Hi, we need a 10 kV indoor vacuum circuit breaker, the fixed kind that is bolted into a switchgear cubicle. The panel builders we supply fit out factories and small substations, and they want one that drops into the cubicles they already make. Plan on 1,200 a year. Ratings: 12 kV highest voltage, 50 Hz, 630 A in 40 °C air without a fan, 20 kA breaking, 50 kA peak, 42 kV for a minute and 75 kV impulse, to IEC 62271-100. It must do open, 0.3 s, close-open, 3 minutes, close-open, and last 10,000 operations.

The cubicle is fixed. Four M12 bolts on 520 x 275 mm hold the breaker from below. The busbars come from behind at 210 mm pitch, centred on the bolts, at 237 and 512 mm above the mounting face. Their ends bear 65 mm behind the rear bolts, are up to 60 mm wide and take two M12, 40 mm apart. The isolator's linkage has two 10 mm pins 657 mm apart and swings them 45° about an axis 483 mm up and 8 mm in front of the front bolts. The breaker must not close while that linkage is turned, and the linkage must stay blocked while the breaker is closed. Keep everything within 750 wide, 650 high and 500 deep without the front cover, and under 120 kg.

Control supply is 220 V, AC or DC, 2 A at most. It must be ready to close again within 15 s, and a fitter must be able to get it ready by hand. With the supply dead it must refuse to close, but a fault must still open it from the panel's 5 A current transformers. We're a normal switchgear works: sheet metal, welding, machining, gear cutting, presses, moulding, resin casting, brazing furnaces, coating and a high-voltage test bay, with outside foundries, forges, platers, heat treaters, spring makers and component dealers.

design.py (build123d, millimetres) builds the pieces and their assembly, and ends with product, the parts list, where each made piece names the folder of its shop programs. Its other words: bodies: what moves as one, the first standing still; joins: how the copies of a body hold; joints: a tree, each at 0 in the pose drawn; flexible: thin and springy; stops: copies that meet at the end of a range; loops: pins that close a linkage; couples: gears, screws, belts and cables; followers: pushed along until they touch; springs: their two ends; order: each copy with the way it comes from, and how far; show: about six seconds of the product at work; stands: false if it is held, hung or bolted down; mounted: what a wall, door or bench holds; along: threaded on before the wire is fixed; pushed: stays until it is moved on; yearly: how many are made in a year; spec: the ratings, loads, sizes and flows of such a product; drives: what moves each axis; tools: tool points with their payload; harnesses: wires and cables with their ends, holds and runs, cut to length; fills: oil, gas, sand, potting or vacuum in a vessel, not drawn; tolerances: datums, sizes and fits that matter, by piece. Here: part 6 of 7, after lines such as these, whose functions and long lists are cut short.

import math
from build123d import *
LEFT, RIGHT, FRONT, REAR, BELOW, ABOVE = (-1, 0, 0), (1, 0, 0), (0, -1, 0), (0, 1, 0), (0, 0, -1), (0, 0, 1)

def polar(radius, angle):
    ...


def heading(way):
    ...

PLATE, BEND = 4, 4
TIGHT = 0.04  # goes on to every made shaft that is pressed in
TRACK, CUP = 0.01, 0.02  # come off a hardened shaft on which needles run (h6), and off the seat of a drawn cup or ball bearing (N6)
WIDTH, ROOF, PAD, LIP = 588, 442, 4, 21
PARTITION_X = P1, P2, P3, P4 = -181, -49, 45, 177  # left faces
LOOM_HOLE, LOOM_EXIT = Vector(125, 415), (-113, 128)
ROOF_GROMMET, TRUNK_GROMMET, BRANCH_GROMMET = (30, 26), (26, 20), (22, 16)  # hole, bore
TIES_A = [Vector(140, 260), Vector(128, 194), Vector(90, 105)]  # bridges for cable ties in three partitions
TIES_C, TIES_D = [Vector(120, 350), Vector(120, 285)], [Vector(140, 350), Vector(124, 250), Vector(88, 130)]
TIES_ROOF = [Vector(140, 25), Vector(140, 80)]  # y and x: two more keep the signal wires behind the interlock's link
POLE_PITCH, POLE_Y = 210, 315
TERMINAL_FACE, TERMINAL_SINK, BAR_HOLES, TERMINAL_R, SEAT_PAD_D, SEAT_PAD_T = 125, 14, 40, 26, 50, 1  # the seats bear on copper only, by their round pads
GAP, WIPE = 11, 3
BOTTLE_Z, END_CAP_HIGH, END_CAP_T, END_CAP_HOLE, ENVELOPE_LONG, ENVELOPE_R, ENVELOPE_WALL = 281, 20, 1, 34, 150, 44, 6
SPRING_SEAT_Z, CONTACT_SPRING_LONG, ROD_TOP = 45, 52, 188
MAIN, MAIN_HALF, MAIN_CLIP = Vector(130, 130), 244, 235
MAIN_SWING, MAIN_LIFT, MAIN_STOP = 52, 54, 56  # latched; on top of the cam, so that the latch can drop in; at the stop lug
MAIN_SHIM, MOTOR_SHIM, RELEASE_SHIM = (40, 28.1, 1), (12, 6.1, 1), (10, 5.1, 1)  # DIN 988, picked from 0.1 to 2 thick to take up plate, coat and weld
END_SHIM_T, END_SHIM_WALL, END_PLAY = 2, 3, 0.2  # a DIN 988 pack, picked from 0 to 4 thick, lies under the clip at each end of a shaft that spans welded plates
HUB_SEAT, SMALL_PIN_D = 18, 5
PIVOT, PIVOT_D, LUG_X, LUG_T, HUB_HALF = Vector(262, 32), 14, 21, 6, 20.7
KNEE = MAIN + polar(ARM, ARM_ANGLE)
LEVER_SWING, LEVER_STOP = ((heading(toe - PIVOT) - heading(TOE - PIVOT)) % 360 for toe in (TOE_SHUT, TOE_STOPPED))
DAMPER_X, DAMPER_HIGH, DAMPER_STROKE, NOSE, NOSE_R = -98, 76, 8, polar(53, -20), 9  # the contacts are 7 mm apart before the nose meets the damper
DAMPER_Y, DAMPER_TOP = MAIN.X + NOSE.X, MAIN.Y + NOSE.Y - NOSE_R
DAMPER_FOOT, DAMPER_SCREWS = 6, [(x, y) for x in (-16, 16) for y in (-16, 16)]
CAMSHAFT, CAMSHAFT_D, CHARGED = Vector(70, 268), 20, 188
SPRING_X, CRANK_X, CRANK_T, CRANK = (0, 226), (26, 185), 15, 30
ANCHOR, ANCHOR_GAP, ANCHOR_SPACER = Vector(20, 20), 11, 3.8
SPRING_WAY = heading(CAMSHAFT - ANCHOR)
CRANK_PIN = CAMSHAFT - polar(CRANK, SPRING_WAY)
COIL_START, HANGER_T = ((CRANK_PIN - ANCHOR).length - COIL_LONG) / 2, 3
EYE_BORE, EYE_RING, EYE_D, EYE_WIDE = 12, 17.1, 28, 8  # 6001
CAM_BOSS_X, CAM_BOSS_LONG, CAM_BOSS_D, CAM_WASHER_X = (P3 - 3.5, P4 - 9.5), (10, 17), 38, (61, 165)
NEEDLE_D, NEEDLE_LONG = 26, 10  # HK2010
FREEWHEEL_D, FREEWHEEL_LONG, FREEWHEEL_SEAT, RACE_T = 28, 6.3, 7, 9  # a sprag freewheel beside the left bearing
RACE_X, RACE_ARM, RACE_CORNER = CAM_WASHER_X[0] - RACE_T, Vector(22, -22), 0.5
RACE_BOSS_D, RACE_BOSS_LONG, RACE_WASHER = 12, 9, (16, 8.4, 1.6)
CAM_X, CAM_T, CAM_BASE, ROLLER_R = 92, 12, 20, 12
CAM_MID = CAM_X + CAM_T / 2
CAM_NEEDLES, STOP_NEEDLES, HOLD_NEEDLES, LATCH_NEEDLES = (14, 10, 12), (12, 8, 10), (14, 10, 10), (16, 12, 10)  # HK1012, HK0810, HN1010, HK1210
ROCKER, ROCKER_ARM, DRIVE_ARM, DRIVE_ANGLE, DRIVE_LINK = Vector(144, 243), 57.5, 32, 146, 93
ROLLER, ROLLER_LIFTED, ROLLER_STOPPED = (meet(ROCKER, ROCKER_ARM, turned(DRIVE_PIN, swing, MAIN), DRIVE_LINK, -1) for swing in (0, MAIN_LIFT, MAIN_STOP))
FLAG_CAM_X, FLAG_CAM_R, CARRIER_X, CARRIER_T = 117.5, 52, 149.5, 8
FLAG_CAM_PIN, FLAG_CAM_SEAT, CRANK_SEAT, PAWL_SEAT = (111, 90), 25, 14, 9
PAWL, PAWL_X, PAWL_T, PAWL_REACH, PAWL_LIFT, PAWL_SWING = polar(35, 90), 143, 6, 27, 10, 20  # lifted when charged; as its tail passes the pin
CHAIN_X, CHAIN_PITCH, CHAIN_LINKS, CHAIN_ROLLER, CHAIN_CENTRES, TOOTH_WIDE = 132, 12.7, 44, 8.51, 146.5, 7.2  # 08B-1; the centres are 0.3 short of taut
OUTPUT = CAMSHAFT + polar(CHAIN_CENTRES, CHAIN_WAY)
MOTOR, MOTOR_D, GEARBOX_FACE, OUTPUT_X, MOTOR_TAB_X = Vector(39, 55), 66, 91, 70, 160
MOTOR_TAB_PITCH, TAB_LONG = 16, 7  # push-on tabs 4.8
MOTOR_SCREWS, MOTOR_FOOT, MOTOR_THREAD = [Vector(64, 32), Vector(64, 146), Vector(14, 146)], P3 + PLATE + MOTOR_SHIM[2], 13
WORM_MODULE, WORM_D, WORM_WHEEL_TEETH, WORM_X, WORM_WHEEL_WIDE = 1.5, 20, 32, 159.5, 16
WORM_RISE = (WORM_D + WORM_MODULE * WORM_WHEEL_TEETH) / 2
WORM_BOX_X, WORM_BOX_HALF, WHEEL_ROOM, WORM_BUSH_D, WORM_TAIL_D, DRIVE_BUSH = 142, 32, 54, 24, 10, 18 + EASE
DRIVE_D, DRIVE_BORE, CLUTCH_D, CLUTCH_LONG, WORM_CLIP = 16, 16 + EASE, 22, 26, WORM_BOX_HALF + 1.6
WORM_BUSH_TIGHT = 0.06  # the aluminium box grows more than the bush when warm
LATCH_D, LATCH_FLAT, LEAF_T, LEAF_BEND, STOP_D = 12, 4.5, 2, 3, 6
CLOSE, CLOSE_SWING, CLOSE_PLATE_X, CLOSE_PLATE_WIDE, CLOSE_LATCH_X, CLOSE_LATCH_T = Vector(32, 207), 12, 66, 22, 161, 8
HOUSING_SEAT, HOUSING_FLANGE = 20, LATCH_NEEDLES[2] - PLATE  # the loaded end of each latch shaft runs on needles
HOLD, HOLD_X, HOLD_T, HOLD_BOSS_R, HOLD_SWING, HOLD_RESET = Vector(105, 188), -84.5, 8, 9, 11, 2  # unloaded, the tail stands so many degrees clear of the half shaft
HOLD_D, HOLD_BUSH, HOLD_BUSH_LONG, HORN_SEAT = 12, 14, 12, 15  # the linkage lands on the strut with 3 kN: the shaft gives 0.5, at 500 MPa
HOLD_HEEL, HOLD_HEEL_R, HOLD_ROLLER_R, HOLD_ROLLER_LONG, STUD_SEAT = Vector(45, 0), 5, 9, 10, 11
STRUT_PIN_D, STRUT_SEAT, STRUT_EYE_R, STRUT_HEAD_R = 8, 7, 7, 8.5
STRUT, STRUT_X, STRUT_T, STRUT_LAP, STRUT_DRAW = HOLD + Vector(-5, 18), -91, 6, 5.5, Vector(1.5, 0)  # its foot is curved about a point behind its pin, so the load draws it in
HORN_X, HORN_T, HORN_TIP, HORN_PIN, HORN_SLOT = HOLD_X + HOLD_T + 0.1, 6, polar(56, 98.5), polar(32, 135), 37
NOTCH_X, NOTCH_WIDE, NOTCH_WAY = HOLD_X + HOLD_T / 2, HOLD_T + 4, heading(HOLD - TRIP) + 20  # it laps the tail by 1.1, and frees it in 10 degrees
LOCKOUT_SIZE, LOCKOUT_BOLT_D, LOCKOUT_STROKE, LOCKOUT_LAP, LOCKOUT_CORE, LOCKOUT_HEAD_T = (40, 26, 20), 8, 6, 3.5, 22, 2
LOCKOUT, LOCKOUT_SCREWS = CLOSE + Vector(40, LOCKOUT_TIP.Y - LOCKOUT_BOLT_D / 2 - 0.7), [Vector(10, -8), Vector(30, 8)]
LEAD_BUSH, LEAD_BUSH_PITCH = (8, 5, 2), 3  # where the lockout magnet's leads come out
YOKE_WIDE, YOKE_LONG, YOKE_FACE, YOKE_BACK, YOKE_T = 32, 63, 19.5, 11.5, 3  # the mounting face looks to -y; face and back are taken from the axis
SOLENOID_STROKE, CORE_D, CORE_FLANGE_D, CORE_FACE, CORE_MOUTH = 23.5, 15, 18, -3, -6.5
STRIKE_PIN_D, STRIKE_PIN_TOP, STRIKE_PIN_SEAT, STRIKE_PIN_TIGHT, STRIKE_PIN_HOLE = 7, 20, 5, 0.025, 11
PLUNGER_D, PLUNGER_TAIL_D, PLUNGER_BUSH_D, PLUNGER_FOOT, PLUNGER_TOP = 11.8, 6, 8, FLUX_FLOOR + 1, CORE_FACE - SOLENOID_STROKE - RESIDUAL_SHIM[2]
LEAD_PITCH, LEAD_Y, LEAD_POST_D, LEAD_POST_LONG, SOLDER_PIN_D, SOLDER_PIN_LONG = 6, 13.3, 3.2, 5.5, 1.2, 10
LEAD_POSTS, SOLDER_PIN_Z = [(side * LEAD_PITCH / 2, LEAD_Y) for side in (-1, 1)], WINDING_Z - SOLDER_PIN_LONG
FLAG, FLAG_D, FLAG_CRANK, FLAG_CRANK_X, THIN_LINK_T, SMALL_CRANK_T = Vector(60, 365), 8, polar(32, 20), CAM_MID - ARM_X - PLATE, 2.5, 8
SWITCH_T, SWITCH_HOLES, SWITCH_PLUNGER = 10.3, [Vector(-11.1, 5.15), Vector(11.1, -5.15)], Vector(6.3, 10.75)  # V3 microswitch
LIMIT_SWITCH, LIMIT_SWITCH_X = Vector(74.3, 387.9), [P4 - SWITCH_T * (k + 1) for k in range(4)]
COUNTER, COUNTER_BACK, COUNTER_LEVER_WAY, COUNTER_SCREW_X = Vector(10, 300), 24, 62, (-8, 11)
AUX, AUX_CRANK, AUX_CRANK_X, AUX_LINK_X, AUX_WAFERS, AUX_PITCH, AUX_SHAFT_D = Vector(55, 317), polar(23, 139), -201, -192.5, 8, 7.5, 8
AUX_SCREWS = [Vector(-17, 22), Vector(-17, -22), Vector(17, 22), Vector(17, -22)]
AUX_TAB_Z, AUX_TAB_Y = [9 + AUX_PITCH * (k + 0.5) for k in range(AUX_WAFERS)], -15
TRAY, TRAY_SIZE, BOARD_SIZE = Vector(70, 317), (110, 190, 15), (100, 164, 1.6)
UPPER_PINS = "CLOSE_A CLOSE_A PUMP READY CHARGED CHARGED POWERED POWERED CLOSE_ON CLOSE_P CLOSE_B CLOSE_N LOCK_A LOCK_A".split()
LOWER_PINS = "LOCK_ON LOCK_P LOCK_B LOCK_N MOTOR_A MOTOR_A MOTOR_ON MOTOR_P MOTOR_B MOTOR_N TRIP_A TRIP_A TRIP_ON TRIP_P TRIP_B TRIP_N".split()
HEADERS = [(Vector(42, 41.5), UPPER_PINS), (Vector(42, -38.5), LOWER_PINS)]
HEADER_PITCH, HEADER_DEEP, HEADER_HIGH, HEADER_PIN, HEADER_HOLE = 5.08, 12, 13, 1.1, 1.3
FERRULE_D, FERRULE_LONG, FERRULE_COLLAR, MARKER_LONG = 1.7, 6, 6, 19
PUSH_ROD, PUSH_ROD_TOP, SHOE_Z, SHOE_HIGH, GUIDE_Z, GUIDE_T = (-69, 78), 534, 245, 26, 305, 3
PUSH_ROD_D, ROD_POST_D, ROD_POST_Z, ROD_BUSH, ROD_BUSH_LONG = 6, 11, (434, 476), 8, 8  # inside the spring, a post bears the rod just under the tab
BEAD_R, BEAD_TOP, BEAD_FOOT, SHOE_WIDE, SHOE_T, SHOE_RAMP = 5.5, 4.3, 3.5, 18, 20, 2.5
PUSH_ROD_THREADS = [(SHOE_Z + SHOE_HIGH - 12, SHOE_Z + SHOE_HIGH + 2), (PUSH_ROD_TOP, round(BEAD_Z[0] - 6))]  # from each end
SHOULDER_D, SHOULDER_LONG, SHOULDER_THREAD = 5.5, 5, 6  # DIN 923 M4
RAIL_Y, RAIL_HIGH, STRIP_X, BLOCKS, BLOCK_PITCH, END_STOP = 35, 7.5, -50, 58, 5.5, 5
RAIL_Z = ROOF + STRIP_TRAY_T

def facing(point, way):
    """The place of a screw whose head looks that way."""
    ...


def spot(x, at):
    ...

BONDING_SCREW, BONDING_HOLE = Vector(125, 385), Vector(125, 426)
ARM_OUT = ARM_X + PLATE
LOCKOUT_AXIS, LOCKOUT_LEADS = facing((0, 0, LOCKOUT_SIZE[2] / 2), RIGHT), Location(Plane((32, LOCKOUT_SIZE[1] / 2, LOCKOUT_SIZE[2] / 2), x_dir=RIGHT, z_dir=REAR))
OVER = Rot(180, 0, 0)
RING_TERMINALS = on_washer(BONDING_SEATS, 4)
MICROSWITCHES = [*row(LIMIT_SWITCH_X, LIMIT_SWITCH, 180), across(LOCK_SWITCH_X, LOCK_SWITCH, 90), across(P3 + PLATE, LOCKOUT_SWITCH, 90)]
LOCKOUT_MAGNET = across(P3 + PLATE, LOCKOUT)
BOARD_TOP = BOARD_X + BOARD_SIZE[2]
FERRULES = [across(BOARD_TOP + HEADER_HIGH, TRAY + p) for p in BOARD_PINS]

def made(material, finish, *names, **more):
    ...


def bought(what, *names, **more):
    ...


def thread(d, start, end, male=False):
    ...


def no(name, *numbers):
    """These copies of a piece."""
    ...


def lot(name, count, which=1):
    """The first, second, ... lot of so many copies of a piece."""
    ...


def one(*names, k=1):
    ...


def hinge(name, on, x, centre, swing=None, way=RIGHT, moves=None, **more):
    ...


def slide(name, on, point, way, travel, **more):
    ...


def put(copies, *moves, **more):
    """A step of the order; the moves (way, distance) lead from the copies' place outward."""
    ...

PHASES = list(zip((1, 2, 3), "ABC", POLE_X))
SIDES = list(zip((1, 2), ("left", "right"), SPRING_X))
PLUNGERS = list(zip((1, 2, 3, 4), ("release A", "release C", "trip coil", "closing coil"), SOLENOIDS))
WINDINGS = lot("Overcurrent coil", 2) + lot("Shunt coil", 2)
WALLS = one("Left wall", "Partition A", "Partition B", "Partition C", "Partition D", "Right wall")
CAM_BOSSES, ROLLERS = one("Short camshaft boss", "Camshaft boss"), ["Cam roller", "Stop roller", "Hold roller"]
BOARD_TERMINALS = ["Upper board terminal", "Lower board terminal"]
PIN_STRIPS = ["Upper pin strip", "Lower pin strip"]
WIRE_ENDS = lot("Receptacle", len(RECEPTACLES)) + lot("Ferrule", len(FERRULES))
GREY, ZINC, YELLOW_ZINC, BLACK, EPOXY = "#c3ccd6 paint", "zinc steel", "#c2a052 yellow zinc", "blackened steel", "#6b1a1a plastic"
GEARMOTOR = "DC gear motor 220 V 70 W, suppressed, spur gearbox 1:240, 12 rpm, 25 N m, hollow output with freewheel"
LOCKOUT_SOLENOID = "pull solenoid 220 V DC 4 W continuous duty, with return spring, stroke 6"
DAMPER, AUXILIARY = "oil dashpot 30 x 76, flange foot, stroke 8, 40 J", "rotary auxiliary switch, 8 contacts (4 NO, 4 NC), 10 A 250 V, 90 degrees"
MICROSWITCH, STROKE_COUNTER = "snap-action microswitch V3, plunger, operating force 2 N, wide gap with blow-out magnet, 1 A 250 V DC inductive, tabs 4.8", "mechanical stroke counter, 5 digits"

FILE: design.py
PRESS_SEATS = [  # piece, band, diameter, places along its axis
    ("Lever hub", "js6", HUB_SEAT + TIGHT, -ARM_OUT, ARM_OUT), ("Hold hub", "js6", HORN_SEAT + TIGHT, HORN_X + HORN_T / 2), ("Flag cam hub", "js6", FLAG_CAM_SEAT + TIGHT, FLAG_CAM_X + 1),
    ("Crank pin", "js6", CRANK_SEAT + TIGHT, CRANK_X[0] + CRANK_T / 2), ("Pawl pin", "js6", PAWL_SEAT + TIGHT, CARRIER_X + CARRIER_T / 2),
    ("Strut pin", "js6", STRUT_SEAT + TIGHT, NOTCH_X), ("Roller stud", "js6", STUD_SEAT + TIGHT, -CAM_T / 2),
    ("Coil core", "js6", CORE_D + TIGHT, -YOKE_T / 2), ("Flux sleeve", "js6", CORE_D + TIGHT, YOKE_T / 2 - YOKE_LONG), ("Strike pin", "js6", STRIKE_PIN_SEAT + STRIKE_PIN_TIGHT, PLUNGER_TOP - 4),
    ("Latch housing", "js6", HOUSING_SEAT + TIGHT, PLATE / 2), ("Worm bush", "js6", WORM_BUSH_D + WORM_BUSH_TIGHT, WORM_BOX_HALF - 6), ("Worm wheel", "JS6", CLUTCH_D - TIGHT, WORM_WHEEL_WIDE / 2),
    ("Latch housing", "JS6", LATCH_NEEDLES[0] - CUP, LATCH_NEEDLES[2] / 2), ("Upper hanger", "JS6", EYE_D - CUP, HANGER_T / 2),
    *[(name, "JS6", NEEDLE_D - CUP, long / 2) for name, long in zip(("Short camshaft boss", "Camshaft boss"), CAM_BOSS_LONG)],
]
BAR_THREADS = [thread(12, (x, 0, TERMINAL_FACE), (x, 0, TERMINAL_FACE - 18)) for x in (-BAR_HOLES / 2, BAR_HOLES / 2)]
OUT = (FRONT, 250)  # out through the open front
POWERED = {"lockout": LOCKOUT_STROKE}
RELEASED = {**POWERED, "closing coil": SOLENOID_STROKE, "main shaft": MAIN_LIFT}  # a whole turn of the cam needs its latch open, and shuts the breaker


def shim_steps(name, which=1):
    return [put(shim, (way, 10)) for shim, way in zip(lot(name, 2, which), (LEFT, RIGHT))]


def pole_steps(k, phase):
    def own(*names):
        return one(*names, k=k)

    # Studs, terminals and inserts stand in the moulds before the resin is poured; the steps put them in afterwards
    (lower_cap, upper_cap), (moving, fixed) = lot("End cap", 2, k), own("Contact", "Fixed contact")
    return [
        {"group": f"fixed end {phase}", "steps": [put(own("Fixed stem")), put(upper_cap, (ABOVE, 40)), put(own("Getter"), (BELOW, 110)), put(fixed, (BELOW, 20))]},
        {"group": f"interrupter {phase}", "steps": [
            put(own("Moving stem")), put(moving, (ABOVE, 20)), put(own("Bellows shield"), (BELOW, 150)), put(own("Bellows"), (BELOW, 150)), put(lower_cap, (BELOW, 100)),
            put(own("Envelope"), (ABOVE, 100)), put(own("Vapour shield"), (ABOVE, 130)), put(f"@fixed end {phase}", (ABOVE, 80))]},
        {"group": f"drive rod {phase}", "steps": [
            put(own("Drive rod")), put(own("Lower stud"), (BELOW, 45)), put(own("Upper stud"), (ABOVE, 30)), put(own("Gap nut"), (ABOVE, 40)),
            put(own("Contact spring"), (BELOW, 100)), put(own("Spring seat"), (BELOW, 45)), put(own("Keeper washer"), (BELOW, 15)), put(own("Keeper nut"), (BELOW, 15))]},  # under a bench press
        {"group": f"lower seat {phase}", "steps": [put(own("Lower seat")), put(own("Flexible link"), (BELOW, 60)),
                                                   *[put(lot(name, 4, k)[:2], (BELOW, 27), (RIGHT, 60)) for name in ("Link washer", "Link bolt")], put(own("Stem clamp"), (RIGHT, 60)),
                                                   *[put(lot(name, 4, k)[2:], (BELOW, 30)) for name in ("Link washer", "Link bolt")]]},
        {"group": f"current path {phase}", "steps": [
            put(f"@interrupter {phase}"), put(own("Stem guide"), (BELOW, 100)), put(own("Upper seat"), (ABOVE, 20)), put(own("Stem washer"), (ABOVE, 50)), put(own("Stem screw"), (ABOVE, 80)),
            put(f"@lower seat {phase}", (BELOW, 80)), put(own("Clamp washer"), (RIGHT, 20)), put(own("Clamp screw"), (RIGHT, 60)), put(f"@drive rod {phase}", (BELOW, 40))]},
        {"group": f"pole {phase}", "steps": [
            put(own("Pole cylinder")), put(own("Terminal", "Upper terminal"), (REAR, 80)), put(lot("Pole insert", 5, k)[:4], (BELOW, 30)), put(lot("Pole insert", 5, k)[4], (FRONT, 30)),
            put(f"@current path {phase}", (ABOVE, 570)), put(lot("Terminal washer", 4, k), (REAR, 30)), put(lot("Terminal screw", 4, k), (REAR, 100)), put(own("Pole cap"), (ABOVE, 25))]},
        put(lot("Pole shim", 4, k), (ABOVE, 10)), put(f"@pole {phase}", (ABOVE, 440)),
        put(lot("Pole washer", 5, k)[:4], (BELOW, 80)), put(lot("Pole screw", 5, k)[:4], (BELOW, 100)),
        put(lot("Pole washer", 5, k)[4], (FRONT, 20)), put(lot("Pole screw", 5, k)[4], (FRONT, 25)),
        put(no("Link pin", 8 + k), (RIGHT, 40), (BELOW, 40)), put(no("Link clip", 8 + k), (FRONT, 15)),
    ]


def solenoid_steps(k, name, place):
    def own(*names):
        return one(*names, k=k)

    # The solder pins stand in the bobbin's mould; the steps put them in afterwards
    top, foot, back = place.z_axis.direction, -place.z_axis.direction, place.y_axis.direction
    return [
        {"group": f"{name} winding", "steps": [put(own("Bobbin")), put(lot("Solder pin", 2, k), (foot, 12)), put(WINDINGS[k - 1], in_place="wound"), put(own("Coil wrap"), in_place="wound")]},
        {"group": f"{name} plunger", "steps": [put(own("Coil plunger")), put(own("Residual shim"), (top, 5)), put(own("Strike pin"), (top, 15))]},
        {"group": f"{name} sleeve", "steps": [put(own("Flux sleeve")), put(own("Plunger bush"), (top, 35))]},
        {"group": name, "steps": [
            put(own("Coil yoke")), put(own("Coil core"), (foot, 6), (back, 30)), put(f"@{name} winding", (back, 35)), put(f"@{name} plunger", (foot, 90)), put(f"@{name} sleeve", (foot, 75)),
            put(own("Plunger spring"), (foot, 45)), put(own("Plunger clip"), (-place.x_axis.direction, 10))]},
    ]


# Supplies: four of 220 V AC or DC, fused in the panel, and two current transformers of 5 A. All come in at the terminal strip.
#   Closing, 0.43 A: anti-pumping relay K1, "charged" switch 2, lockout switch 6, auxiliary contact 2 (NC), bridge D1, closing coil; contact 1 (NO) picks K1 up through bridge D5.
#   Lockout, 0.02 A: interlock switch 5, bridge D2, lockout magnet.
#   Motor, 0.32 A: limit switch 1 (NC), bridge D3, gearmotor.
#   Tripping, 0.43 A: auxiliary contact 3 (NO), bridge D4, trip coil.
#   Each load freewheels through its bridge, so no switch breaks an inductive current.
#   The overcurrent releases, auxiliary contacts 4 to 8 and limit switches 3 and 4 go straight to the strip. Case and release bracket are bonded to its last two wired terminals.
def end(copy, by, point, out, **more):
    """The ends are crimped on once the loom is threaded through its grommets."""
    return {"on": copy, "by": by, "at": list(point), "out": list(out), "fitted_in_place": True, **more}


def switch_tab(k, tab):
    (x, y), out = {"COM": ((-9, -16), FRONT), "NC": ((21.9, 4.5), RIGHT), "NO": ((21.9, -1.5), RIGHT)}[tab]
    place = MICROSWITCHES[k - 1] * facing((x, y, SWITCH_T / 2), out)
    return end(f"Microswitch-{k}", "spade 4.8", place.position, place.z_axis.direction)


def leads(copy, place, pitch):
    return end(copy, "solder", place.position, place.z_axis.direction, row=list(place.x_axis.direction), pitch=pitch)


def hold(point, along, tie=None):
    return {"at": list(point), "along": list(along), **({"tie": tie} if tie else {})}


CONTROL, CURRENT, EARTH = "1 mm2 flex black", "1.5 mm2 flex black", "2.5 mm2 flex green-yellow"
COILS = [*[leads(f"Solder pin-{2 * k}", place * Pos(0, LEAD_Y, SOLDER_PIN_Z) * OVER, LEAD_PITCH) for k, name, place in PLUNGERS],
         leads("Lockout magnet-1", LOCKOUT_MAGNET * LOCKOUT_LEADS * Pos(0, 0, LEAD_BUSH[2]), LEAD_BUSH_PITCH)]
# Each coil's leads meet the loom's wires in a pigtail (root, way): a white marker, then the crimps in red shrink tube.
PIGTAILS = [(Vector(root), Vector(way).normalized()) for root, way in (
    ((-168, 62, 60), (0, -3, -4)), ((-147, 80, 54), (1, -4, -1)), ((-107, 66, 58), (-3, -2, -4)), ((62, 96, 398), (0, -4, 3)), ((68, 88, 394), (0, -4, -1)))]
PIGTAIL_MARKER, PIGTAIL_CRIMP = 14, 38
DRESSED = 45  # the wires are bent so far to the rear where they leave their markers
SUPPLIES = [  # in the order of the terminals: net, other end, wire, amps
    *[(nets[n - 1], f"{header}.{n}", CONTROL, 1) for header, nets, numbers in (("j1", UPPER_PINS, (1, 11, 13)), ("j2", LOWER_PINS, (3, 5, 9, 11, 15))) for n in numbers],
    *[(f"CT_{phase}{n}", f"splice{k}.{n}", CURRENT, 5) for k, phase in enumerate("AC") for n in (1, 2)],
]
SIGNALS = [
    *[(f"AUX_{n}{pin}", f"{side}.{n}", CONTROL, 1) for n in range(4, AUX_WAFERS + 1) for pin, side in ((1, "upper"), (2, "lower"))],
    *[(f"SPRING_{k}{pin}", f"{tab}{k}.1", CONTROL, 1) for k in (3, 4) for pin, tab in ((1, "com"), (2, "tab"))],
    *[("PE", f"earth{k}.1", EARTH, 0) for k in (1, 2)],
]
INCOMING = {"supplies": (0, SUPPLIES), "signals": (24, SIGNALS)}  # the terminals to the left of each group; those in front of the interlock's link are spare
LOOM = [
    *[[net, f"{name}.{k}", to, wire, amps] for name, (_, group) in INCOMING.items() for k, (net, to, wire, amps) in enumerate(group, 1)],
    *[[UPPER_PINS[n - 1], f"j1.{n}", to, CONTROL, 1]
      for n, to in zip((*range(2, 11), 12, 14), "upper.1 lower.1 com2.1 tab2.1 com6.1 tab6.1 upper.2 lower.2 splice3.1 splice3.2 com5.1".split())],
    *[[LOWER_PINS[n - 1], f"j2.{n}", to, CONTROL, 1]
      for n, to in zip((1, 2, 4, 6, 7, 8, 10, 12, 13, 14, 16), "tab5.1 splice4.1 splice4.2 com1.1 tab1.1 motor.1 motor.2 upper.3 lower.3 splice2.1 splice2.2".split())],
]
WIRES = LOOM + [[net, to, to.replace("splice", "coil"), wire, amps] for net, _, to, wire, amps in LOOM if to.startswith("splice")]
ENDS = {
    # j1 and j2 end in the ferrules that are clamped in the board's terminals J1 and J2, pin for pin.
    **{f"j{k}": end(f"Ferrule-{n}", "lead", spot(BOARD_TOP + HEADER_HIGH + FERRULE_COLLAR + MARKER_LONG + 1, TRAY + middle), polar(1, DRESSED), row=list(BELOW), pitch=HEADER_PITCH)
       for k, n, (middle, _) in zip((1, 2), (7, 22), HEADERS)},
    **{name: end(f"Terminal block-{first + len(group) // 2}", "ferrule", (STRIP_X + (first + len(group) / 2) * BLOCK_PITCH, RAIL_Y + 21, RAIL_Z + RAIL_HIGH + 17), REAR, row=list(RIGHT), pitch=BLOCK_PITCH)
       for name, (first, group) in INCOMING.items()},
    **{side: end(f"Receptacle-{k}", "lead", (P1 + PLATE + sum(AUX_TAB_Z) / AUX_WAFERS, AUX.X + AUX_TAB_Y, AUX.Y + 65 * way), spot(0, polar(1, way * (90 - DRESSED))), row=list(RIGHT), pitch=AUX_PITCH)
       for side, k, way in (("upper", 4, 1), ("lower", 12, -1))},
    **{f"com{k}": switch_tab(k, "COM") for k in range(1, 7)},
    **{f"tab{k}": switch_tab(k, tab) for k, tab in enumerate(("NC", "NO", "NC", "NO", "NO", "NO"), 1)},
    **{f"coil{k}": coil_end for k, coil_end in enumerate(COILS)},
    **{f"splice{k}": {"by": "splice", "fitted_in_place": True, "pitch": 4, **hold(root + way * (PIGTAIL_MARKER + PIGTAIL_CRIMP), way)} for k, (root, way) in enumerate(PIGTAILS)},
    "motor": end("Gearmotor-1", "spade 4.8", (MOTOR_TAB_X, MOTOR.X + MOTOR_D / 2 + TAB_LONG, MOTOR.Y), REAR, row=list(RIGHT), pitch=MOTOR_TAB_PITCH),
    **{f"earth{k}": end(f"Bonding screw-{k}", "ring M4", place.position, ABOVE, row=list(RIGHT)) for k, place in enumerate(RING_TERMINALS, 1)},
}
HOLDS = {
    **{f"wall {name}": {"by": copy, **hold(spot(x + PLATE / 2, LOOM_HOLE), RIGHT)} for name, x, copy in zip("abc", PARTITION_X, ["Trunk grommet-1", *lot("Branch grommet", 2)])},
    **{f"{name}{k}": hold(spot(x, p), BELOW, wall) for name, x, wall, points in
       (("a", P1 + PLATE + 6.5, WALLS[1], TIES_A), ("c", P3 + PLATE + 4.5, WALLS[3], TIES_C), ("d", P4 - 3, WALLS[4], TIES_D)) for k, p in enumerate(points, 1)},
    **{f"roof{k}": hold((p.Y, p.X, ROOF + 7.5), RIGHT, "Hood-1") for k, p in enumerate(TIES_ROOF, 1)},
    **{f"marker{k}": hold(Vector(ENDS[f"tab{k}"]["at"]) + (0, -32, 14), BELOW) for k in (1, 2, 3, 4)},
    **{f"{name}{k}": hold(root + way * far, way) for k, (root, way) in enumerate(PIGTAILS) for name, far in (("root", 0), ("crimp", PIGTAIL_MARKER))},
    "board": hold((-243, 146, 388), (1, 0, 3)), "lower board": hold((-246, 150, 325), ABOVE), "fork": hold((-113, 128, 396), RIGHT), "roof": hold((-60, 118, 466), RIGHT), "switch": hold((-103, 112, 340), BELOW),
    "lock": hold((-80, 125, 295), BELOW), "releases": hold((-166, 94, 72), BELOW), "closing": hold((80, 125, 416), RIGHT), "limits": hold((140, 125, 424), RIGHT),
    "coils": hold((57, 122, 385), (-1, 0, -4)),
}
RUNS = [
    ["j1", 68, [-226, 135, 360], "board"], ["j2", 84, [-226, 135, 282], "lower board"],
    *[{"via": via, "cover": "tape"} for via in (
        ["lower board", 65, "board", 75, "wall a", 70, "fork"], ["fork", 113, [*LOOM_EXIT, ROOF], "roof", 94, "roof1", 56, "roof2"], ["fork", 61, "switch"], ["fork", 72, "wall b", 96, "wall c", 33, "closing", 61, "limits"],
        ["switch", 118, "a1", 69, "a2", 106, [-169, 98, 156], "a3", 34, "releases"], ["limits", 90, "d1", 105, "d2", 135, "d3", 95, "motor"], ["closing", 40, "coils", 36, "c1", 66, "c2"])],
    ["roof", 80, "supplies"], ["roof2", 110, "signals"], ["switch", 108, [-125, 75, 386], "upper"], ["a1", 120, [-150, 80, 244], "lower"],
    ["switch", 60, "lock"], ["lock", 60, "com5"], ["lock", 42, "tab5"], ["a2", 80, "earth2"],
    *[[fork, length, f"root{k}"] for k, (fork, length) in enumerate(zip(["releases"] * 3 + ["coils"] * 2, (40, 34, 76, 32, 41)))],
    *[{"via": [f"root{k}", PIGTAIL_MARKER, f"crimp{k}"], "cover": "white sleeve"} for k in range(len(COILS))],
    *[{"via": [f"crimp{k}", PIGTAIL_CRIMP, f"splice{k}"], "cover": "red shrink"} for k in range(len(COILS))],
    *[[f"root{k}", length, f"coil{k}"] for k, length in enumerate((45, 70, 66))], ["c2", 140, "coil3"], ["c2", 68, "coil4"], ["c2", 120, spot(P3 + PLATE + 9, ROCKER + Vector(11, 0)), "com6"], ["c2", 51, "tab6"],
    *[["limits", length, f"com{k}"] for k, length in enumerate((65, 55, 51, 49), 1)],
    *[["limits", 123, [x + SWITCH_T / 2, 55, 424], f"marker{k}"] for k, x in enumerate(LIMIT_SWITCH_X, 1)],
    *[{"via": [f"marker{k}", 28, f"tab{k}"], "cover": "white sleeve"} for k in (1, 2, 3, 4)],
    ["limits", 75, spot(P4 + PLATE / 2, BONDING_HOLE), "earth1"],
]

product = {
    "name": "Fixed vacuum circuit breaker 10 kV",
    "yearly": 1200,
    "pieces": {
        **made("mild steel S235", GREY, "Base plate", "Hood", "Left wall", "Right wall", "Partition A", "Partition B", "Partition C", "Partition D",
               "Main boss", "Lever lug", "Anchor lug", "Stop lug", "Pawl lug", "Camshaft boss", "Short camshaft boss"),
        **made("mild steel S235", GREY, "Threaded boss", threads=[thread(12, (0, 0, 0), (0, 0, 18))]),
        **made("mild steel S235", GREY, "Race boss", threads=[thread(8, (0, 0, 0), (0, 0, RACE_BOSS_LONG))]),
        **made("cast epoxy", EPOXY, "Pole cylinder", "Drive rod"),
        **made("PC V0", EPOXY, "Pole cap"),
        **made("brass C360", "brass", "Pole insert"),
        **made("copper ETP", "silver", "Terminal", threads=BAR_THREADS),
        **made("copper ETP", "silver", "Stem clamp"),
        **made("aluminium 6101-T6", "silver", "Upper seat", "Lower seat"),
        **made("laminated busbar copper", "copper", "Flexible link"),
        **made("copper OFHC", "silver", "Fixed stem"),
        **made("copper OFHC", "silver", "Moving stem", threads=[thread(12, (0, 0, 0), (0, 0, 23))]),
        **made("copper-chromium contact", "copper", "Contact", "Fixed contact"),
        **made("ceramic Al2O3", "white ceramic", "Envelope"),
        **made("nickel alloy Kovar", "nickel", "End cap"),
        **made("stainless steel 304L", "stainless steel", "Vapour shield", set=True),
        **made("stainless steel 304L", "stainless steel", "Bellows shield"),
        **made("stainless steel 316L", "stainless steel", "Bellows"),
        **made("PA6-GF30 V0", "white plastic", "Stem guide"),
        **made("steel C45", ZINC, "Upper stud", threads=[thread(12, (0, 0, 4), (0, 0, 42), True)]),
        **made("steel C45", ZINC, "Lower stud", "Spring seat", "Lever shaft", "Rocker shaft", "Closing shaft", "Lockout finger", "Trip paddle", "Trip lever"),
        **made("case-hardening steel 16MnCr5", ZINC, "Link pin", "Long link pin", "Short link pin"),
        **made("alloy steel 42CrMo4", ZINC, "Anchor pin", "Hold shaft", "Trip shaft", "Worm"),
        **made("alloy steel 42CrMo4", BLACK, "Strut pin", "Main shaft", "Crank pin"),
        **made("spring steel", BLACK, "Contact spring", "Opening spring", "Closing spring", "Hold spring", "Strut spring"),
        **made("spring steel", BLACK, "Latch spring", "Pawl spring", "Flag spring", flexible=True),  # thin wire, wound up and hooked in by hand
        **made("spring steel", ZINC, "Closing plate", "Trip pad"),
        **made("stainless steel 304", "stainless steel", "Plunger spring", "Interlock spring"),
        **made("structural steel S355", YELLOW_ZINC, "End sleeve", "Arm sleeve", "Outer journal", "Inner journal", "Link spacer", "Anchor spacer", "Cam spacer", "Carrier spacer", "Flag cam hub"),
        **made("structural steel S355", ZINC, "Pole arm", "Pole link", "Pole lever", "Drive link", "Rocker arm", "Upper hanger", "Lower hanger", "Flag cam", "End tab", "Rod tab", "Rod guide", "Closing catch"),
        **made("steel C45", BLACK, "Drive arm", "Spring crank", "Pawl carrier"),
        **made("case-hardening steel 16MnCr5", BLACK, "Charging shaft", "Drive shaft", "Closing cam", "Latch sector", "Drive pawl", "Ratchet hub"),
        **made("case-hardening steel 16MnCr5", "steel", "Roller pin", "Pawl pin", "Roller stud"),
        **made("case-hardening steel 16MnCr5", ZINC, "Closing latch", "Hold pawl", "Hold strut"),
        **made("bearing steel 100Cr6", "steel", "Cam roller", "Stop roller", "Hold roller", "Freewheel race"),
        **made("bronze CuSn12", "bronze", "Worm wheel"),
        **made("bronze CuSn12", "nickel", "Lever hub", "Hold hub"),
        **made("brass C360", "nickel", "Worm bush"),
        **made("aluminium A356", "aluminium", "Worm box"),
        **made("steel DC01", ZINC, "Spring bracket", "Release bracket", "Coil yoke", "Flag link", "Switch link", "Switch striker", "Counter bracket", "Bar lug"),
        **made("steel DC01", "white paint", "Strip tray"),
        **made("mild steel S235", BLACK, "Interlock horn"),
        **made("mild steel S235", ZINC, "Flag crank", "Switch crank"),
        **made("free-cutting steel 11SMnPb30", ZINC, "Flag shaft", "Interlock bar", "Latch housing", "Catch post"),
        **made("alloy steel 42CrMo4", ZINC, "Push rod", threads=[thread(PUSH_ROD_D, (0, 0, start), (0, 0, to), True) for start, to in PUSH_ROD_THREADS]),
        **made("free-cutting steel 11SMnPb30", ZINC, "Ball nut", threads=[thread(PUSH_ROD_D, (0, 0, -BEAD_FOOT), (0, 0, BEAD_TOP))]),
        **made("mild steel S235", BLACK, "Interlock shoe", threads=[thread(PUSH_ROD_D, (0, 0, SHOE_HIGH), (0, 0, SHOE_HIGH - 13.4))]),
        **made("free-cutting steel 11SMnPb30", ZINC, "Coil core", "Flux sleeve", "Coil plunger"),
        **made("brass C360", "brass", "Strike pin"),
        **made("PPS-GF40", "black plastic", "Bobbin"),
        **made("copper winding", "copper", "Shunt coil", "Overcurrent coil"),
        **made("insulation winding", "black plastic", "Coil wrap"),
        **made("ABS", "#5fb48a plastic", "Position flag"),
        **made("ABS", "#f07f3c plastic", "Charge flag"),
        **made("ABS V0", "white plastic", "Board tray"),
        **made("FR4", "#2a7a62 plastic", "Control board"),
        **made("copper ETP", "silver", "Upper terminal", threads=BAR_THREADS),
        **made("ductile iron GJS-600", BLACK, "Brake collar"),
        **made("steel C45", BLACK, "Eye cheek"),
        **made("mild steel S235", ZINC, "Bar crank"),
        **made("steel DC01", ZINC, "Interlock link", "Damper shim"),
        **made("structural steel S355", GREY, "Rod post", "Damper pad"),

        **bought(GEARMOTOR, "Gearmotor", finish="aluminium", material="aluminium", grams=2500, threads=[thread(6, (p.X, p.Y, MOTOR_FOOT), (p.X, p.Y, MOTOR_FOOT + MOTOR_THREAD)) for p in MOTOR_SCREWS]),
        **bought(GEARMOTOR, "Gearmotor output", finish="steel", material="steel", grams=55),
        **bought(LOCKOUT_SOLENOID, "Lockout magnet", finish=ZINC, material="steel", grams=120, threads=[thread(3, (p.X, p.Y, 0), (p.X, p.Y, 5)) for p in LOCKOUT_SCREWS]),
        **bought(LOCKOUT_SOLENOID, "Lockout bolt", finish="steel", material="steel", grams=16),
        **bought(DAMPER, "Oil damper", finish=ZINC, material="steel", grams=420, threads=[thread(5, (x, y, 0), (x, y, DAMPER_FOOT)) for x, y in DAMPER_SCREWS]),
        **bought(DAMPER, "Damper rod", finish="steel", material="steel", grams=55),
        **bought(AUXILIARY, "Auxiliary switch", finish="white plastic", material="PBT-GF30 V0", grams=260, threads=[thread(4, (p.X, p.Y, 0), (p.X, p.Y, 8)) for p in AUX_SCREWS]),
        **bought(AUXILIARY, "Auxiliary shaft", finish=ZINC, material="steel", grams=28),
        **bought(MICROSWITCH, "Microswitch", finish="#24504a plastic", material="pbt", grams=6.1),
        **bought(MICROSWITCH, "Microswitch plunger", finish="red plastic", material="pbt", grams=0.1),
        **bought(STROKE_COUNTER, "Counter", finish="grey plastic", material="ABS", grams=35,
                 threads=[thread(3, (COUNTER_BACK - COUNTER.X, 7, x), (COUNTER_BACK - COUNTER.X - 7, 7, x)) for x in COUNTER_SCREW_X]),
        **bought(STROKE_COUNTER, "Counter lever", finish=ZINC, material="steel", grams=6),
        **bought("roller chain 08B-1, simplex, 44 pitches", "Chain", finish="dark grey steel", material="steel", grams=390),
        **bought("plate sprocket 08B-1, 30 teeth, bore 34, for welding", "Chain wheel", finish=BLACK, material="structural steel S355", grams=560),
        **bought("sprocket 08B-1, 10 teeth, bore 16 with keyway", "Chain pinion", finish=BLACK, material="steel C45", grams=70),
        **bought("parallel key DIN6885 A 5 x 5 x 12, steel C45", "Key", finish="steel", material="steel C45", grams=2.2),
        **bought("drawn cup needle bearing HK2010, 20 x 26 x 10", "Needle bearing", finish="steel", material="steel", grams=12),
        **{name: {"bought": f"needle bearing with drawn cup, {bore} x {outside} x {long} (HK{bore:02}{long:02})", "finish": "steel", "material": "steel", "grams": grams} for name, (outside, bore, long), grams in (
            ("Cam roller bearing", CAM_NEEDLES, 4.8), ("Stop roller bearing", STOP_NEEDLES, 3), ("Latch bearing", LATCH_NEEDLES, 4.6))},
        **bought("full-complement needle bearing with drawn cup, 10 x 14 x 10 (HN1010), static rating 11 kN", "Hold roller bearing", finish="steel", material="steel", grams=4.6),
        **bought("BEARING 6001", "Eye bearing inner ring", "Eye bearing outer ring"),
        **bought("sprag freewheel insert 20 x 28 x 6.3, 60 N m", "Freewheel", finish="steel", material="steel", grams=8),
        **bought("drawn cup roller clutch with bearings HFL1626, 16 x 22 x 26", "Roller clutch", finish="steel", material="steel", grams=28),
        **bought("wrapped composite bush 32 x 36 x 20", "Main bush", finish="bronze", material="bronze", grams=31),
        **bought("wrapped composite bush 20 x 23 x 20", "Ratchet bush", finish="bronze", material="bronze", grams=15),
        **bought("wrapped composite bush 16 x 18 x 8", "Drive bush", finish="bronze", material="bronze", grams=3),
        **bought("wrapped composite bush 12 x 14 x 12", "Hold bush", finish="bronze", material="bronze", grams=3.5),
        **bought("wrapped composite bush 6 x 8 x 8", "Rod bush", finish="bronze", material="bronze", grams=1.3),
        **bought("wrapped bronze collar bush, bore 12, outside 14, 7 long", "Latch bush", finish="steel", material="bronze", grams=3.3),
        **bought("wrapped bronze collar bush, bore 6, outside 8, 4 long", "Plunger bush", finish="bronze", material="bronze", grams=1.3),
        **{name: {"bought": f"shim ring {bore:.0f} x {outside} x {thick}, steel, DIN 988", "finish": "steel", "material": "steel", "grams": grams}
           for name, (outside, bore, thick), grams in (("Main shim", MAIN_SHIM, 5), ("Gearmotor shim", MOTOR_SHIM, 0.7), ("Release bracket shim", RELEASE_SHIM, 0.5))},
        **{name: {"bought": f"shim ring pack {bore} x {bore + 2 * END_SHIM_WALL} x {END_SHIM_T}, steel, DIN 988", "finish": "steel", "material": "steel", "grams": grams}
           for name, bore, grams in (("Flag shim", FLAG_D, 1.6), ("Latch shim", LATCH_D, 2.2), ("Pivot shim", PIVOT_D, 2.5), ("Hold shim", HOLD_D, 2.2))},
        **bought("slotted shim pack 25 x 25 x 1.5, slot 11, stainless steel", "Pole shim", finish="stainless steel", material="stainless steel", grams=5),
        **bought("brass shim ring 5 x 10 x 0.5", "Residual shim", finish="brass", material="brass", grams=0.25),
        **bought("tinned brass solder pin 1.2 x 10, notched", "Solder pin", finish="tin", material="brass", grams=0.1),
        **bought("thrust washer 20 x 32 x 2", "Thrust washer", finish="steel", material="steel", grams=7.6),

        **bought("hardened flat washer 6.4 x 13 x 1.5", "Brake washer", finish=BLACK, material="steel", grams=1.2),
        **bought("stack of nine disc springs DIN 2093 A 12.5 x 6.2, three by three", "Brake disc springs", finish=BLACK, material="spring steel", grams=4.6),
        **bought("plain washer 6.4 x 15 x 1.2", "Rod washer", finish=ZINC, material="steel", grams=1.4),
        **bought("rubber sleeve 18 x 21 x 6, NBR 90 Shore A", "Strut buffer", finish="black rubber", material="rubber NBR", grams=0.7),
        **bought("slotted shoulder screw DIN 923 M4, shoulder 5.5 x 5", "Link guide screw", finish=ZINC, material="steel", grams=2.5, threads=[thread(4, (0, 0, 0), (0, 0, -SHOULDER_THREAD), True)]),
        **bought("zirconium getter ring 52 x 44 x 1", "Getter", finish="grey steel", material="stainless steel", grams=4),
        **bought("DIN rail 35 x 7.5, 329 long", "Rail", finish=ZINC, material="steel", grams=115),
        **bought("rail terminal 2.5 mm2 24 A, 5.5 wide", "Terminal block", finish="white plastic", material="PA6-GF30 V0", grams=7.3),
        **bought("rail end clamp, 5 wide", "End stop", finish="white plastic", material="PA6-GF30 V0", grams=9),
        **bought("insulated push-on receptacle 6.3", "Receptacle", finish="#7fb648 plastic", material="brass", grams=1.3),
        **{name: {"bought": f"pluggable screw terminal block for a pin strip, rising clamp, top entry, pitch 5.08, {len(nets)} ways, 10 A 320 V", "finish": "#2f8a6a plastic", "material": "PA6-GF30 V0", "grams": 1.8 * len(nets)}
           for name, (_, nets) in zip(BOARD_TERMINALS, HEADERS)},
        **{name: {"bought": f"PCB header strip, round contacts 1.1, pitch 5.08, {len(nets)} ways, 10 A 320 V", "finish": "black plastic", "material": "PA6-GF30 V0", "grams": len(nets) / 10}
           for name, (_, nets) in zip(PIN_STRIPS, HEADERS)},
        **bought("insulated wire ferrule DIN 46228-4, 1 mm2 x 6", "Ferrule", finish="#8e1622 plastic", material="copper", grams=0.4),
        **bought("wire marker sleeve 2.6 x 19", "Wire marker", finish="white plastic", material="PVC", grams=0.3),
        **bought("rubber blanking plug for a 42 mm hole, 4 mm panel", "Hole plug", finish="#d4d7da plastic", material="rubber EPDM", grams=9),
        **{name: {"bought": f"rubber grommet for a {hole} mm hole, bore {bore}, 4 mm panel", "finish": "black rubber", "material": "rubber EPDM", "grams": hole / 10, "flexible": True}
           for name, (hole, bore) in (("Grommet", ROOF_GROMMET), ("Trunk grommet", TRUNK_GROMMET), ("Branch grommet", BRANCH_GROMMET))},
        **bought("spacer sleeve 3.2 x 6 x 10", "Switch spacer", finish=ZINC, material="steel", grams=1.6),
        **bought("grooved clevis pin 5 x 14", "Crank clevis pin", finish=ZINC, material="steel", grams=3),
        **bought("grooved clevis pin 5 x 10", "Rocker clevis pin", finish=ZINC, material="steel", grams=2.5),
        **bought("slotted spring pin ISO 8752 5 x 36", "Camshaft pin", finish=BLACK, material="spring steel", grams=3.4),
        **bought("slotted spring pin ISO 8752 5 x 28", "Flag cam pin", finish=BLACK, material="spring steel", grams=2.7),
        **bought("slotted spring pin ISO 8752 3 x 24", "Latch pin", finish=BLACK, material="spring steel", grams=0.8),
        **bought("slotted spring pin ISO 8752 3 x 16", "Flag pin", "Bar pin", finish=BLACK, material="spring steel", grams=0.6),
        **bought("shaft circlip DIN 471 28 x 1.5, groove 26.6 x 1.6", "Main circlip", finish=BLACK, material="spring steel", grams=3, flexible=True),
        **bought("shaft circlip DIN 471 16 x 1, groove 15.2 x 1.1", "Worm circlip", finish=BLACK, material="spring steel", grams=0.8, flexible=True),
        **bought("grip ring 12 x 1.2, a circlip for shafts without a groove", "Grip ring", finish=BLACK, material="spring steel", grams=0.8, flexible=True),
        **bought("DIN6799 4", "Plunger clip", "Clevis clip", "Push rod clip", flexible=True),
        **bought("DIN6799 6", "Axle clip", flexible=True),
        **bought("DIN6799 8", "Link clip", "Bar clip", "Roller clip", flexible=True),
        **bought("DIN6799 10", "Latch clip", "Anchor clip", "Hold clip"), **bought("DIN6799 12", "Pivot clip"),
        **bought("ISO2338 8x40", "Lift pin"), **bought("ISO2338 6x35", "Horn pin"), **bought("ISO2338 6x16", "Stop pin"), **bought("ISO2338 3x60", "Shoe pin"),
        **bought("ISO4017 M12x25", "Earthing bolt"), **bought("ISO4017 M8x20", "Link bolt", "Race bolt"), **bought("ISO4017 M6x16", "Gearmotor bolt"),
        **bought("ISO4762 M10x80", "Terminal screw"), **bought("ISO4762 M12x50", "Stem screw"), **bought("ISO4762 M10x20", "Pole screw", finish=ZINC),
        **bought("ISO4762 M8x55", "Clamp screw"), **bought("ISO4762 M6x30", "Brake screw"), **bought("ISO4762 M6x12", "Bracket screw", finish=ZINC), **bought("CLINCH M6", "Bracket nut"),
        **bought("ISO4762 M5x12", "Worm box screw", "Release bracket screw", finish=ZINC), **bought("ISO7045 M5x25", "Damper screw"), **bought("ISO4762 M5x30", "Catch screw", finish=ZINC), **bought("CLINCH M5", "Clinch nut"),
        **bought("ISO4762 M3x45", "Limit switch screw"), **bought("ISO4762 M3x25", "Interlock switch screw"), **bought("ISO4762 M3x16", "Lockout switch screw"),
        **bought("ISO7045 M4x16", "Tab screw"), **bought("ISO7045 M4x12", "Lug screw", "Rod tab screw"), **bought("ISO7045 M4x10", "Paddle screw", "Auxiliary screw", "Bonding screw"),
        **bought("ISO7045 M4x8", "Guide screw", "Rail screw", "Pad screw"), **bought("ISO7045 M4x6", "Fitting screw"),
        **bought("ISO7045 M3x8", "Closing coil screw", "Counter screw", "Lockout screw"), **bought("ISO7045 M3x6", "Coil screw"),
        **bought("TAPPING 2.9x13", "Tray screw"), **bought("ISO7045 M3x10", "Striker screw"), **bought("ISO10511 M3", "Striker nut"),
        **bought("ISO4032 M12", "Gap nut"), **bought("ISO4035 M12", "Keeper nut"), **bought("ISO4032 M4", "Pad nut"), **bought("ISO7040 M10", "Crank nut"),
        **bought("conical spring washer DIN 6796 M12", "Stem washer", finish=ZINC, material="spring steel", grams=12),
        **bought("conical spring washer DIN 6796 M8", "Link washer", "Clamp washer", finish=ZINC, material="spring steel", grams=3.1),
        **bought("conical spring washer DIN 6796 M10", "Terminal washer", finish=ZINC, material="spring steel", grams=6.5),
        **{name: {"bought": f"serrated lock washer DIN 6798 A M{d}", "finish": ZINC, "material": "spring steel", "grams": grams}
           for name, d, grams in (("Lockout washer", 3, 0.06), ("Bonding washer", 4, 0.14), ("Release bracket washer", 5, 0.26), ("Gearmotor washer", 6, 0.35))},
        **bought("ISO7089 M12", "Earthing washer", "Keeper washer"), **bought("ISO7089 M10", "Pole washer", "Crank washer"), **bought("ISO7089 M8", "Race washer"), **bought("ISO7089 M5", "Catch washer"),
    },
    "bodies": {  # the three rollers, the washers and the spacers turn freely on their pins; each is listed with what carries it
        "frame": ["Base plate-1"],
        "main shaft": [*one("Main shaft", "Drive arm", "Latch sector", "Roller stud", "Hold roller", "Hold roller bearing", "Horn pin", "Long link pin"), *lot("Main circlip", 2), *lot("End sleeve", 2), *lot("Arm sleeve", 3),
                       *lot("Outer journal", 2), *lot("Inner journal", 2), *lot("Pole arm", 6), *lot("Link pin", 2), *no("Link clip", 1, 2, 13), *lot("Main shim", 2), "Roller clip-1"],
        **{f"link {p}": lot("Pole link", 2, k) + lot("Link spacer", 2, k) for k, p, x in PHASES},
        **{f"lever {p}": [*lot("Pole lever", 2, k), f"Lever hub-{k}", *no("Link pin", 2 + k, 5 + k, 8 + k), *no("Link clip", 2 + k, 5 + k, 8 + k)] for k, p, x in PHASES},
        **{f"contact {p}": [*one("Moving stem", "Bellows shield", "Stem clamp", "Clamp washer", "Clamp screw", "Gap nut", "Upper stud", "Drive rod", "Lower stud", "Keeper washer", "Keeper nut", "Contact", k=k),
                            *lot("Link bolt", 4, k)[2:], *lot("Link washer", 4, k)[2:]] for k, p, x in PHASES},
        **{f"wipe {p}": no("Spring seat", k) for k, p, x in PHASES},
        "damper": one("Damper rod"),
        "drive link": [*lot("Drive link", 2), "Short link pin-1", "Link clip-14"],
        "rocker": [*lot("Rocker arm", 2), "Lever hub-4", "Link clip-12", "Clevis clip-3", *one("Roller pin", "Cam roller", "Cam roller bearing", "Rocker clevis pin")],
        "camshaft": [*one("Charging shaft", "Closing cam", "Cam spacer", "Carrier spacer", "Flag cam hub", "Flag cam pin", "Flag cam", "Pawl carrier", "Pawl pin", "Stop roller", "Stop roller bearing", "Axle clip", "Pawl spring"),
                     *lot("Camshaft pin", 4), *lot("Eye cheek", 4), *[c for name in ("Spring crank", "Thrust washer", "Crank pin", "Eye bearing inner ring", "Crank washer", "Crank nut") for c in lot(name, 2)]],
        "drive pawl": one("Drive pawl"),
        "slip brake": one("Freewheel race", "Freewheel"),
        "chain wheel": one("Ratchet hub", "Ratchet bush", "Chain wheel"),
        "motor": one("Drive shaft", "Gearmotor output", "Chain pinion", "Key"),
        "worm wheel": one("Worm wheel", "Roller clutch"),
        "hand crank": one("Worm", "Worm circlip"),
        **{f"{side} anchor": no("Lower hanger", k) + no("Closing spring", k) for k, side, x in SIDES},
        **{f"{side} spring": one("Upper hanger", "Eye bearing outer ring", k=k) for k, side, x in SIDES},
        "closing latch": [*one("Closing shaft", "Closing latch", "Latch pin", "Closing plate", "Lockout finger"), "Paddle screw-4", *no("Latch clip", 3, 4)],
        "trip shaft": [*one("Trip shaft", "Trip lever", "Trip pad"), *lot("Trip paddle", 2), *lot("Pad screw", 2), *lot("Pad nut", 2), *lot("Paddle screw", 3), *lot("Latch clip", 2)],
        "closing catch": one("Closing catch"),
        "hold pawl": one("Hold pawl", "Hold bush", "Strut buffer", "Strut pin", "Strut spring"),
        "hold strut": one("Hold strut"),
        "horn": one("Hold hub", "Interlock horn"),
        **{name: one("Coil plunger", "Residual shim", "Strike pin", "Plunger clip", k=k) for k, name, place in PLUNGERS},
        "position flag": [*one("Flag shaft", "Position flag", "Flag crank", "Crank clevis pin", "Clevis clip"), *lot("Flag pin", 2), *no("Axle clip", 2, 3)],
        "flag link": one("Flag link"),
        "charge flag": [*one("Charge flag", "Switch striker"), *lot("Striker screw", 2), *lot("Striker nut", 2)],
        **{f"limit switch {k}": no("Microswitch plunger", k) for k in (1, 2, 3, 4)},
        "interlock switch": no("Microswitch plunger", 5),
        "lockout": one("Lockout bolt"),
        "lockout switch": no("Microswitch plunger", 6),
        "counter": one("Counter lever"),
        "auxiliary switch": [*one("Auxiliary shaft", "Switch crank"), *one("Latch pin", "Crank clevis pin", "Clevis clip", k=2)],
        "switch link": one("Switch link"),
        "interlock": [*one("Interlock bar", "Rod tab", "Rod tab screw", "Bar crank", "Bar pin"), "Crank clevis pin-3", "Clevis clip-4", *[c for name in ("End tab", "Tab screw", "Bar clip") for c in lot(name, 2)]],
        "interlock link": one("Interlock link"),
        "push rod": [*one("Push rod", "Interlock shoe", "Shoe pin", "Interlock spring", "Rod washer"), *lot("Push rod clip", 2), *lot("Ball nut", 2)],
    },
    "joins": [
        *[[wall, sheet, "weld"] for wall in WALLS for sheet in one("Base plate", "Hood")],  # MAG stitch welds, in a jig, before the powder coat
        *[[c, "Base plate-1", "weld"] for c in ["Hood-1", *lot("Threaded boss", 4), *lot("Lever lug", 6), *lot("Anchor lug", 4)]],
        ["Threaded boss-5", "Hood-1", "weld"], ["Stop lug-1", "Hood-1", "weld"], ["Pawl lug-1", "Hood-1", "weld"], *[[c, "Hood-1", "weld"] for c in lot("Lever lug", 6)],
        ["Rod post-1", "Hood-1", "weld"], *[["Damper pad-1", c, "weld"] for c in one("Base plate", "Partition A", "Partition B")], ["Race boss-1", "Partition C-1", "weld"], ["Chain wheel-1", "Ratchet hub-1", "weld"],
        *[[boss, wall, "weld"] for boss, wall in zip(lot("Main boss", 4) + CAM_BOSSES, WALLS[1:5] + WALLS[3:5])],
        *[[a, b, "press"] for a, b in [
            *zip(lot("Main bush", 4), lot("Main boss", 4)), *zip(lot("Needle bearing", 2), CAM_BOSSES), *zip(lot("Latch bush", 2), WALLS[1::2]), *zip(lot("Latch housing", 2), WALLS[2::2]),
            *zip(lot("Latch bearing", 2), lot("Latch housing", 2)), *zip(lot("Eye bearing outer ring", 2), lot("Upper hanger", 2)), *[one(f"{name} bearing", name) for name in ROLLERS], one("Hold bush", "Hold pawl"),
            *zip(no("Lever hub", 1, 1, 2, 2, 3, 3, 4, 4), lot("Pole lever", 6) + lot("Rocker arm", 2)), *zip(lot("Crank pin", 2), lot("Spring crank", 2)),
            *zip([*lot("Stop pin", 6), "Lift pin-1"], [f"Partition {letter}-1" for letter in "BBDDBDD"]),
            one("Flag cam hub", "Flag cam"), one("Pawl pin", "Pawl carrier"), one("Ratchet bush", "Ratchet hub"), one("Drive bush", "Worm box"), one("Worm bush", "Worm box"),
            one("Rod bush", "Rod post"), one("Shoe pin", "Interlock shoe"),
            one("Roller clutch", "Worm wheel"), one("Strut pin", "Hold pawl"), one("Hold hub", "Interlock horn"), one("Roller stud", "Latch sector"), one("Horn pin", "Latch sector"),
            *[(nut, "Release bracket-1") for nut in lot("Clinch nut", 4)], *[(nut, "Hood-1") for nut in lot("Bracket nut", 6)]]],
        *[[pin, part, "press"] for pin, *parts in [
            ("Camshaft pin-1", "Charging shaft-1", "Spring crank-1"), ("Camshaft pin-2", "Charging shaft-1", "Closing cam-1"), ("Camshaft pin-3", "Charging shaft-1", "Pawl carrier-1"),
            ("Camshaft pin-4", "Charging shaft-1", "Spring crank-2"), one("Flag cam pin", "Charging shaft", "Flag cam hub"), one("Latch pin", "Closing shaft", "Closing latch"),
            ("Latch pin-2", "Auxiliary shaft-1", "Switch crank-1"), one("Flag pin", "Flag shaft", "Position flag"), ("Flag pin-2", "Flag shaft-1", "Flag crank-1"),
            one("Bar pin", "Interlock bar", "Bar crank")] for part in parts],
        *[join for k, p, x in PHASES for join in [
            *[[f"Pole cylinder-{k}", c, "overmould"] for c in lot("Pole insert", 5, k) + one("Terminal", "Upper terminal", k=k)],
            *[[f"Drive rod-{k}", c, "overmould"] for c in one("Upper stud", "Lower stud", k=k)],
            *[[a, b, "braze"] for a, b in [  # in one run of the vacuum furnace; the bellows' top is brazed to its shield too, which is in another body
                one("Contact", "Moving stem", k=k), one("Fixed contact", "Fixed stem", k=k), *[(cap, f"Envelope-{k}") for cap in lot("End cap", 2, k)],
                (f"End cap-{2 * k}", f"Fixed stem-{k}"), (f"Getter-{k}", f"End cap-{2 * k}"), (f"Bellows-{k}", f"End cap-{2 * k - 1}"),
                one("Bellows shield", "Moving stem", k=k)]],
            [*one("Vapour shield", "Envelope", k=k), "stake"],
            [f"Stem guide-{k}", f"End cap-{2 * k - 1}", "glue"], [*one("Stem clamp", "Moving stem", k=k), "clamp"], [*one("Pole cap", "Pole cylinder", k=k), "snap"]]],
        *[join for k, wound in enumerate(WINDINGS, 1) for join in [
            *[[*one(*names, k=k), "press"] for names in (("Coil core", "Coil yoke"), ("Flux sleeve", "Coil yoke"), ("Plunger bush", "Flux sleeve"), ("Strike pin", "Coil plunger"))],
            *[[part, pin, how] for pin in lot("Solder pin", 2, k) for part, how in ((f"Bobbin-{k}", "overmould"), (wound, "solder"))],
            *[[wound, c, "glue"] for c in one("Bobbin", "Coil wrap", k=k)]]],  # varnish
        *[["Push rod-1", c, "glue"] for c in ["Interlock shoe-1", *lot("Ball nut", 2)]],  # thread lock
        [*one("Strut buffer", "Hold pawl"), "glue"],
        *[[c, "Rail-1", "clamp"] for c in lot("End stop", 2)], *[[c, "Hold shaft-1", "clamp"] for c in lot("Grip ring", 2)],
        *[[c, "Main shaft-1", "snap"] for c in lot("Main circlip", 2)], [*one("Worm circlip", "Worm"), "snap"],
        *[[c, "Auxiliary switch-1", "press"] for c in lot("Receptacle", 2 * AUX_WAFERS)],
        *[[f"Wire marker-{k}", c, "press"] for k, c in enumerate(WIRE_ENDS, 1)],
        *[[c, "Control board-1", "solder"] for c in one(*PIN_STRIPS)], *[[*one(*names), "press"] for names in zip(BOARD_TERMINALS, PIN_STRIPS)],
        *[[c, one(*BOARD_TERMINALS)[k >= len(UPPER_PINS)], "clamp"] for k, c in enumerate(lot("Ferrule", len(FERRULES)))],
    ],
    "joints": [
        hinge("motor", "frame", GEARBOX_FACE, OUTPUT, way=LEFT, after={**RELEASED, "camshaft": 0}),
        hinge("chain wheel", "frame", CHAIN_X, CAMSHAFT, way=LEFT),
        # The camshaft runs in the case, freely forward; the ratchet takes it along, and it runs ahead as it closes. It is hinged on the chain wheel
        hinge("camshaft", "chain wheel", CHAIN_X, CAMSHAFT, way=LEFT, after=RELEASED),
        hinge("slip brake", "frame", RACE_X + RACE_T / 2, CAMSHAFT, holds_by=one("Brake collar", "Freewheel race")),
        hinge("drive pawl", "camshaft", PAWL_X, CAMSHAFT + PAWL, [0, PAWL_SWING]),
        {"name": "hand crank", "type": "hinge", "on": "frame", "moves": "hand crank", "at": [WORM_X, OUTPUT.X, OUTPUT.Y + WORM_RISE], "axis": REAR},
        hinge("worm wheel", "frame", WORM_X, OUTPUT, way=LEFT),  # its roller clutch takes the drive shaft along, one way; the two are not coupled
        *[hinge(f"{side} anchor", "frame", x, ANCHOR, [-8, 8]) for k, side, x in SIDES],
        *[slide(f"{side} spring", f"{side} anchor", spot(x, (ANCHOR + CRANK_PIN) / 2), spot(0, polar(1, SPRING_WAY)), [0, 2 * CRANK], flexes=f"Closing spring-{k}") for k, side, x in SIDES],
        hinge("main shaft", "frame", 0, MAIN, [0, MAIN_STOP]),
        hinge("rocker", "frame", CAM_MID, ROCKER, [0, heading(ROLLER_STOPPED - ROCKER) - heading(ROLLER - ROCKER)]),
        hinge("drive link", "rocker", CAM_MID, ROLLER, [-39, 0]),
        *[hinge(f"link {p}", "main shaft", x, KNEE, [-95, 0]) for k, p, x in PHASES],
        *[hinge(f"lever {p}", "frame", x, PIVOT, [0, LEVER_STOP]) for k, p, x in PHASES],
        *[slide(f"contact {p}", "frame", (x, POLE_Y, BOTTLE_Z), ABOVE, [0, GAP]) for k, p, x in PHASES],
        *[slide(f"wipe {p}", f"contact {p}", (x, POLE_Y, SPRING_SEAT_Z), ABOVE, [0, WIPE + 1]) for k, p, x in PHASES],
        slide("damper", "frame", (DAMPER_X, DAMPER_Y, DAMPER_TOP), ABOVE, [0, DAMPER_STROKE]),
        hinge("hold pawl", "frame", HOLD_X, HOLD, [0, HOLD_SWING], LEFT, after={"trip coil": SOLENOID_STROKE}),
        hinge("hold strut", "hold pawl", STRUT_X + STRUT_T / 2, STRUT, [0, 14], LEFT),
        hinge("horn", "frame", HORN_X + HORN_T, HOLD, [0, 17]),
        hinge("closing latch", "frame", CLOSE_LATCH_X, CLOSE, [0, CLOSE_SWING], LEFT, after=POWERED),
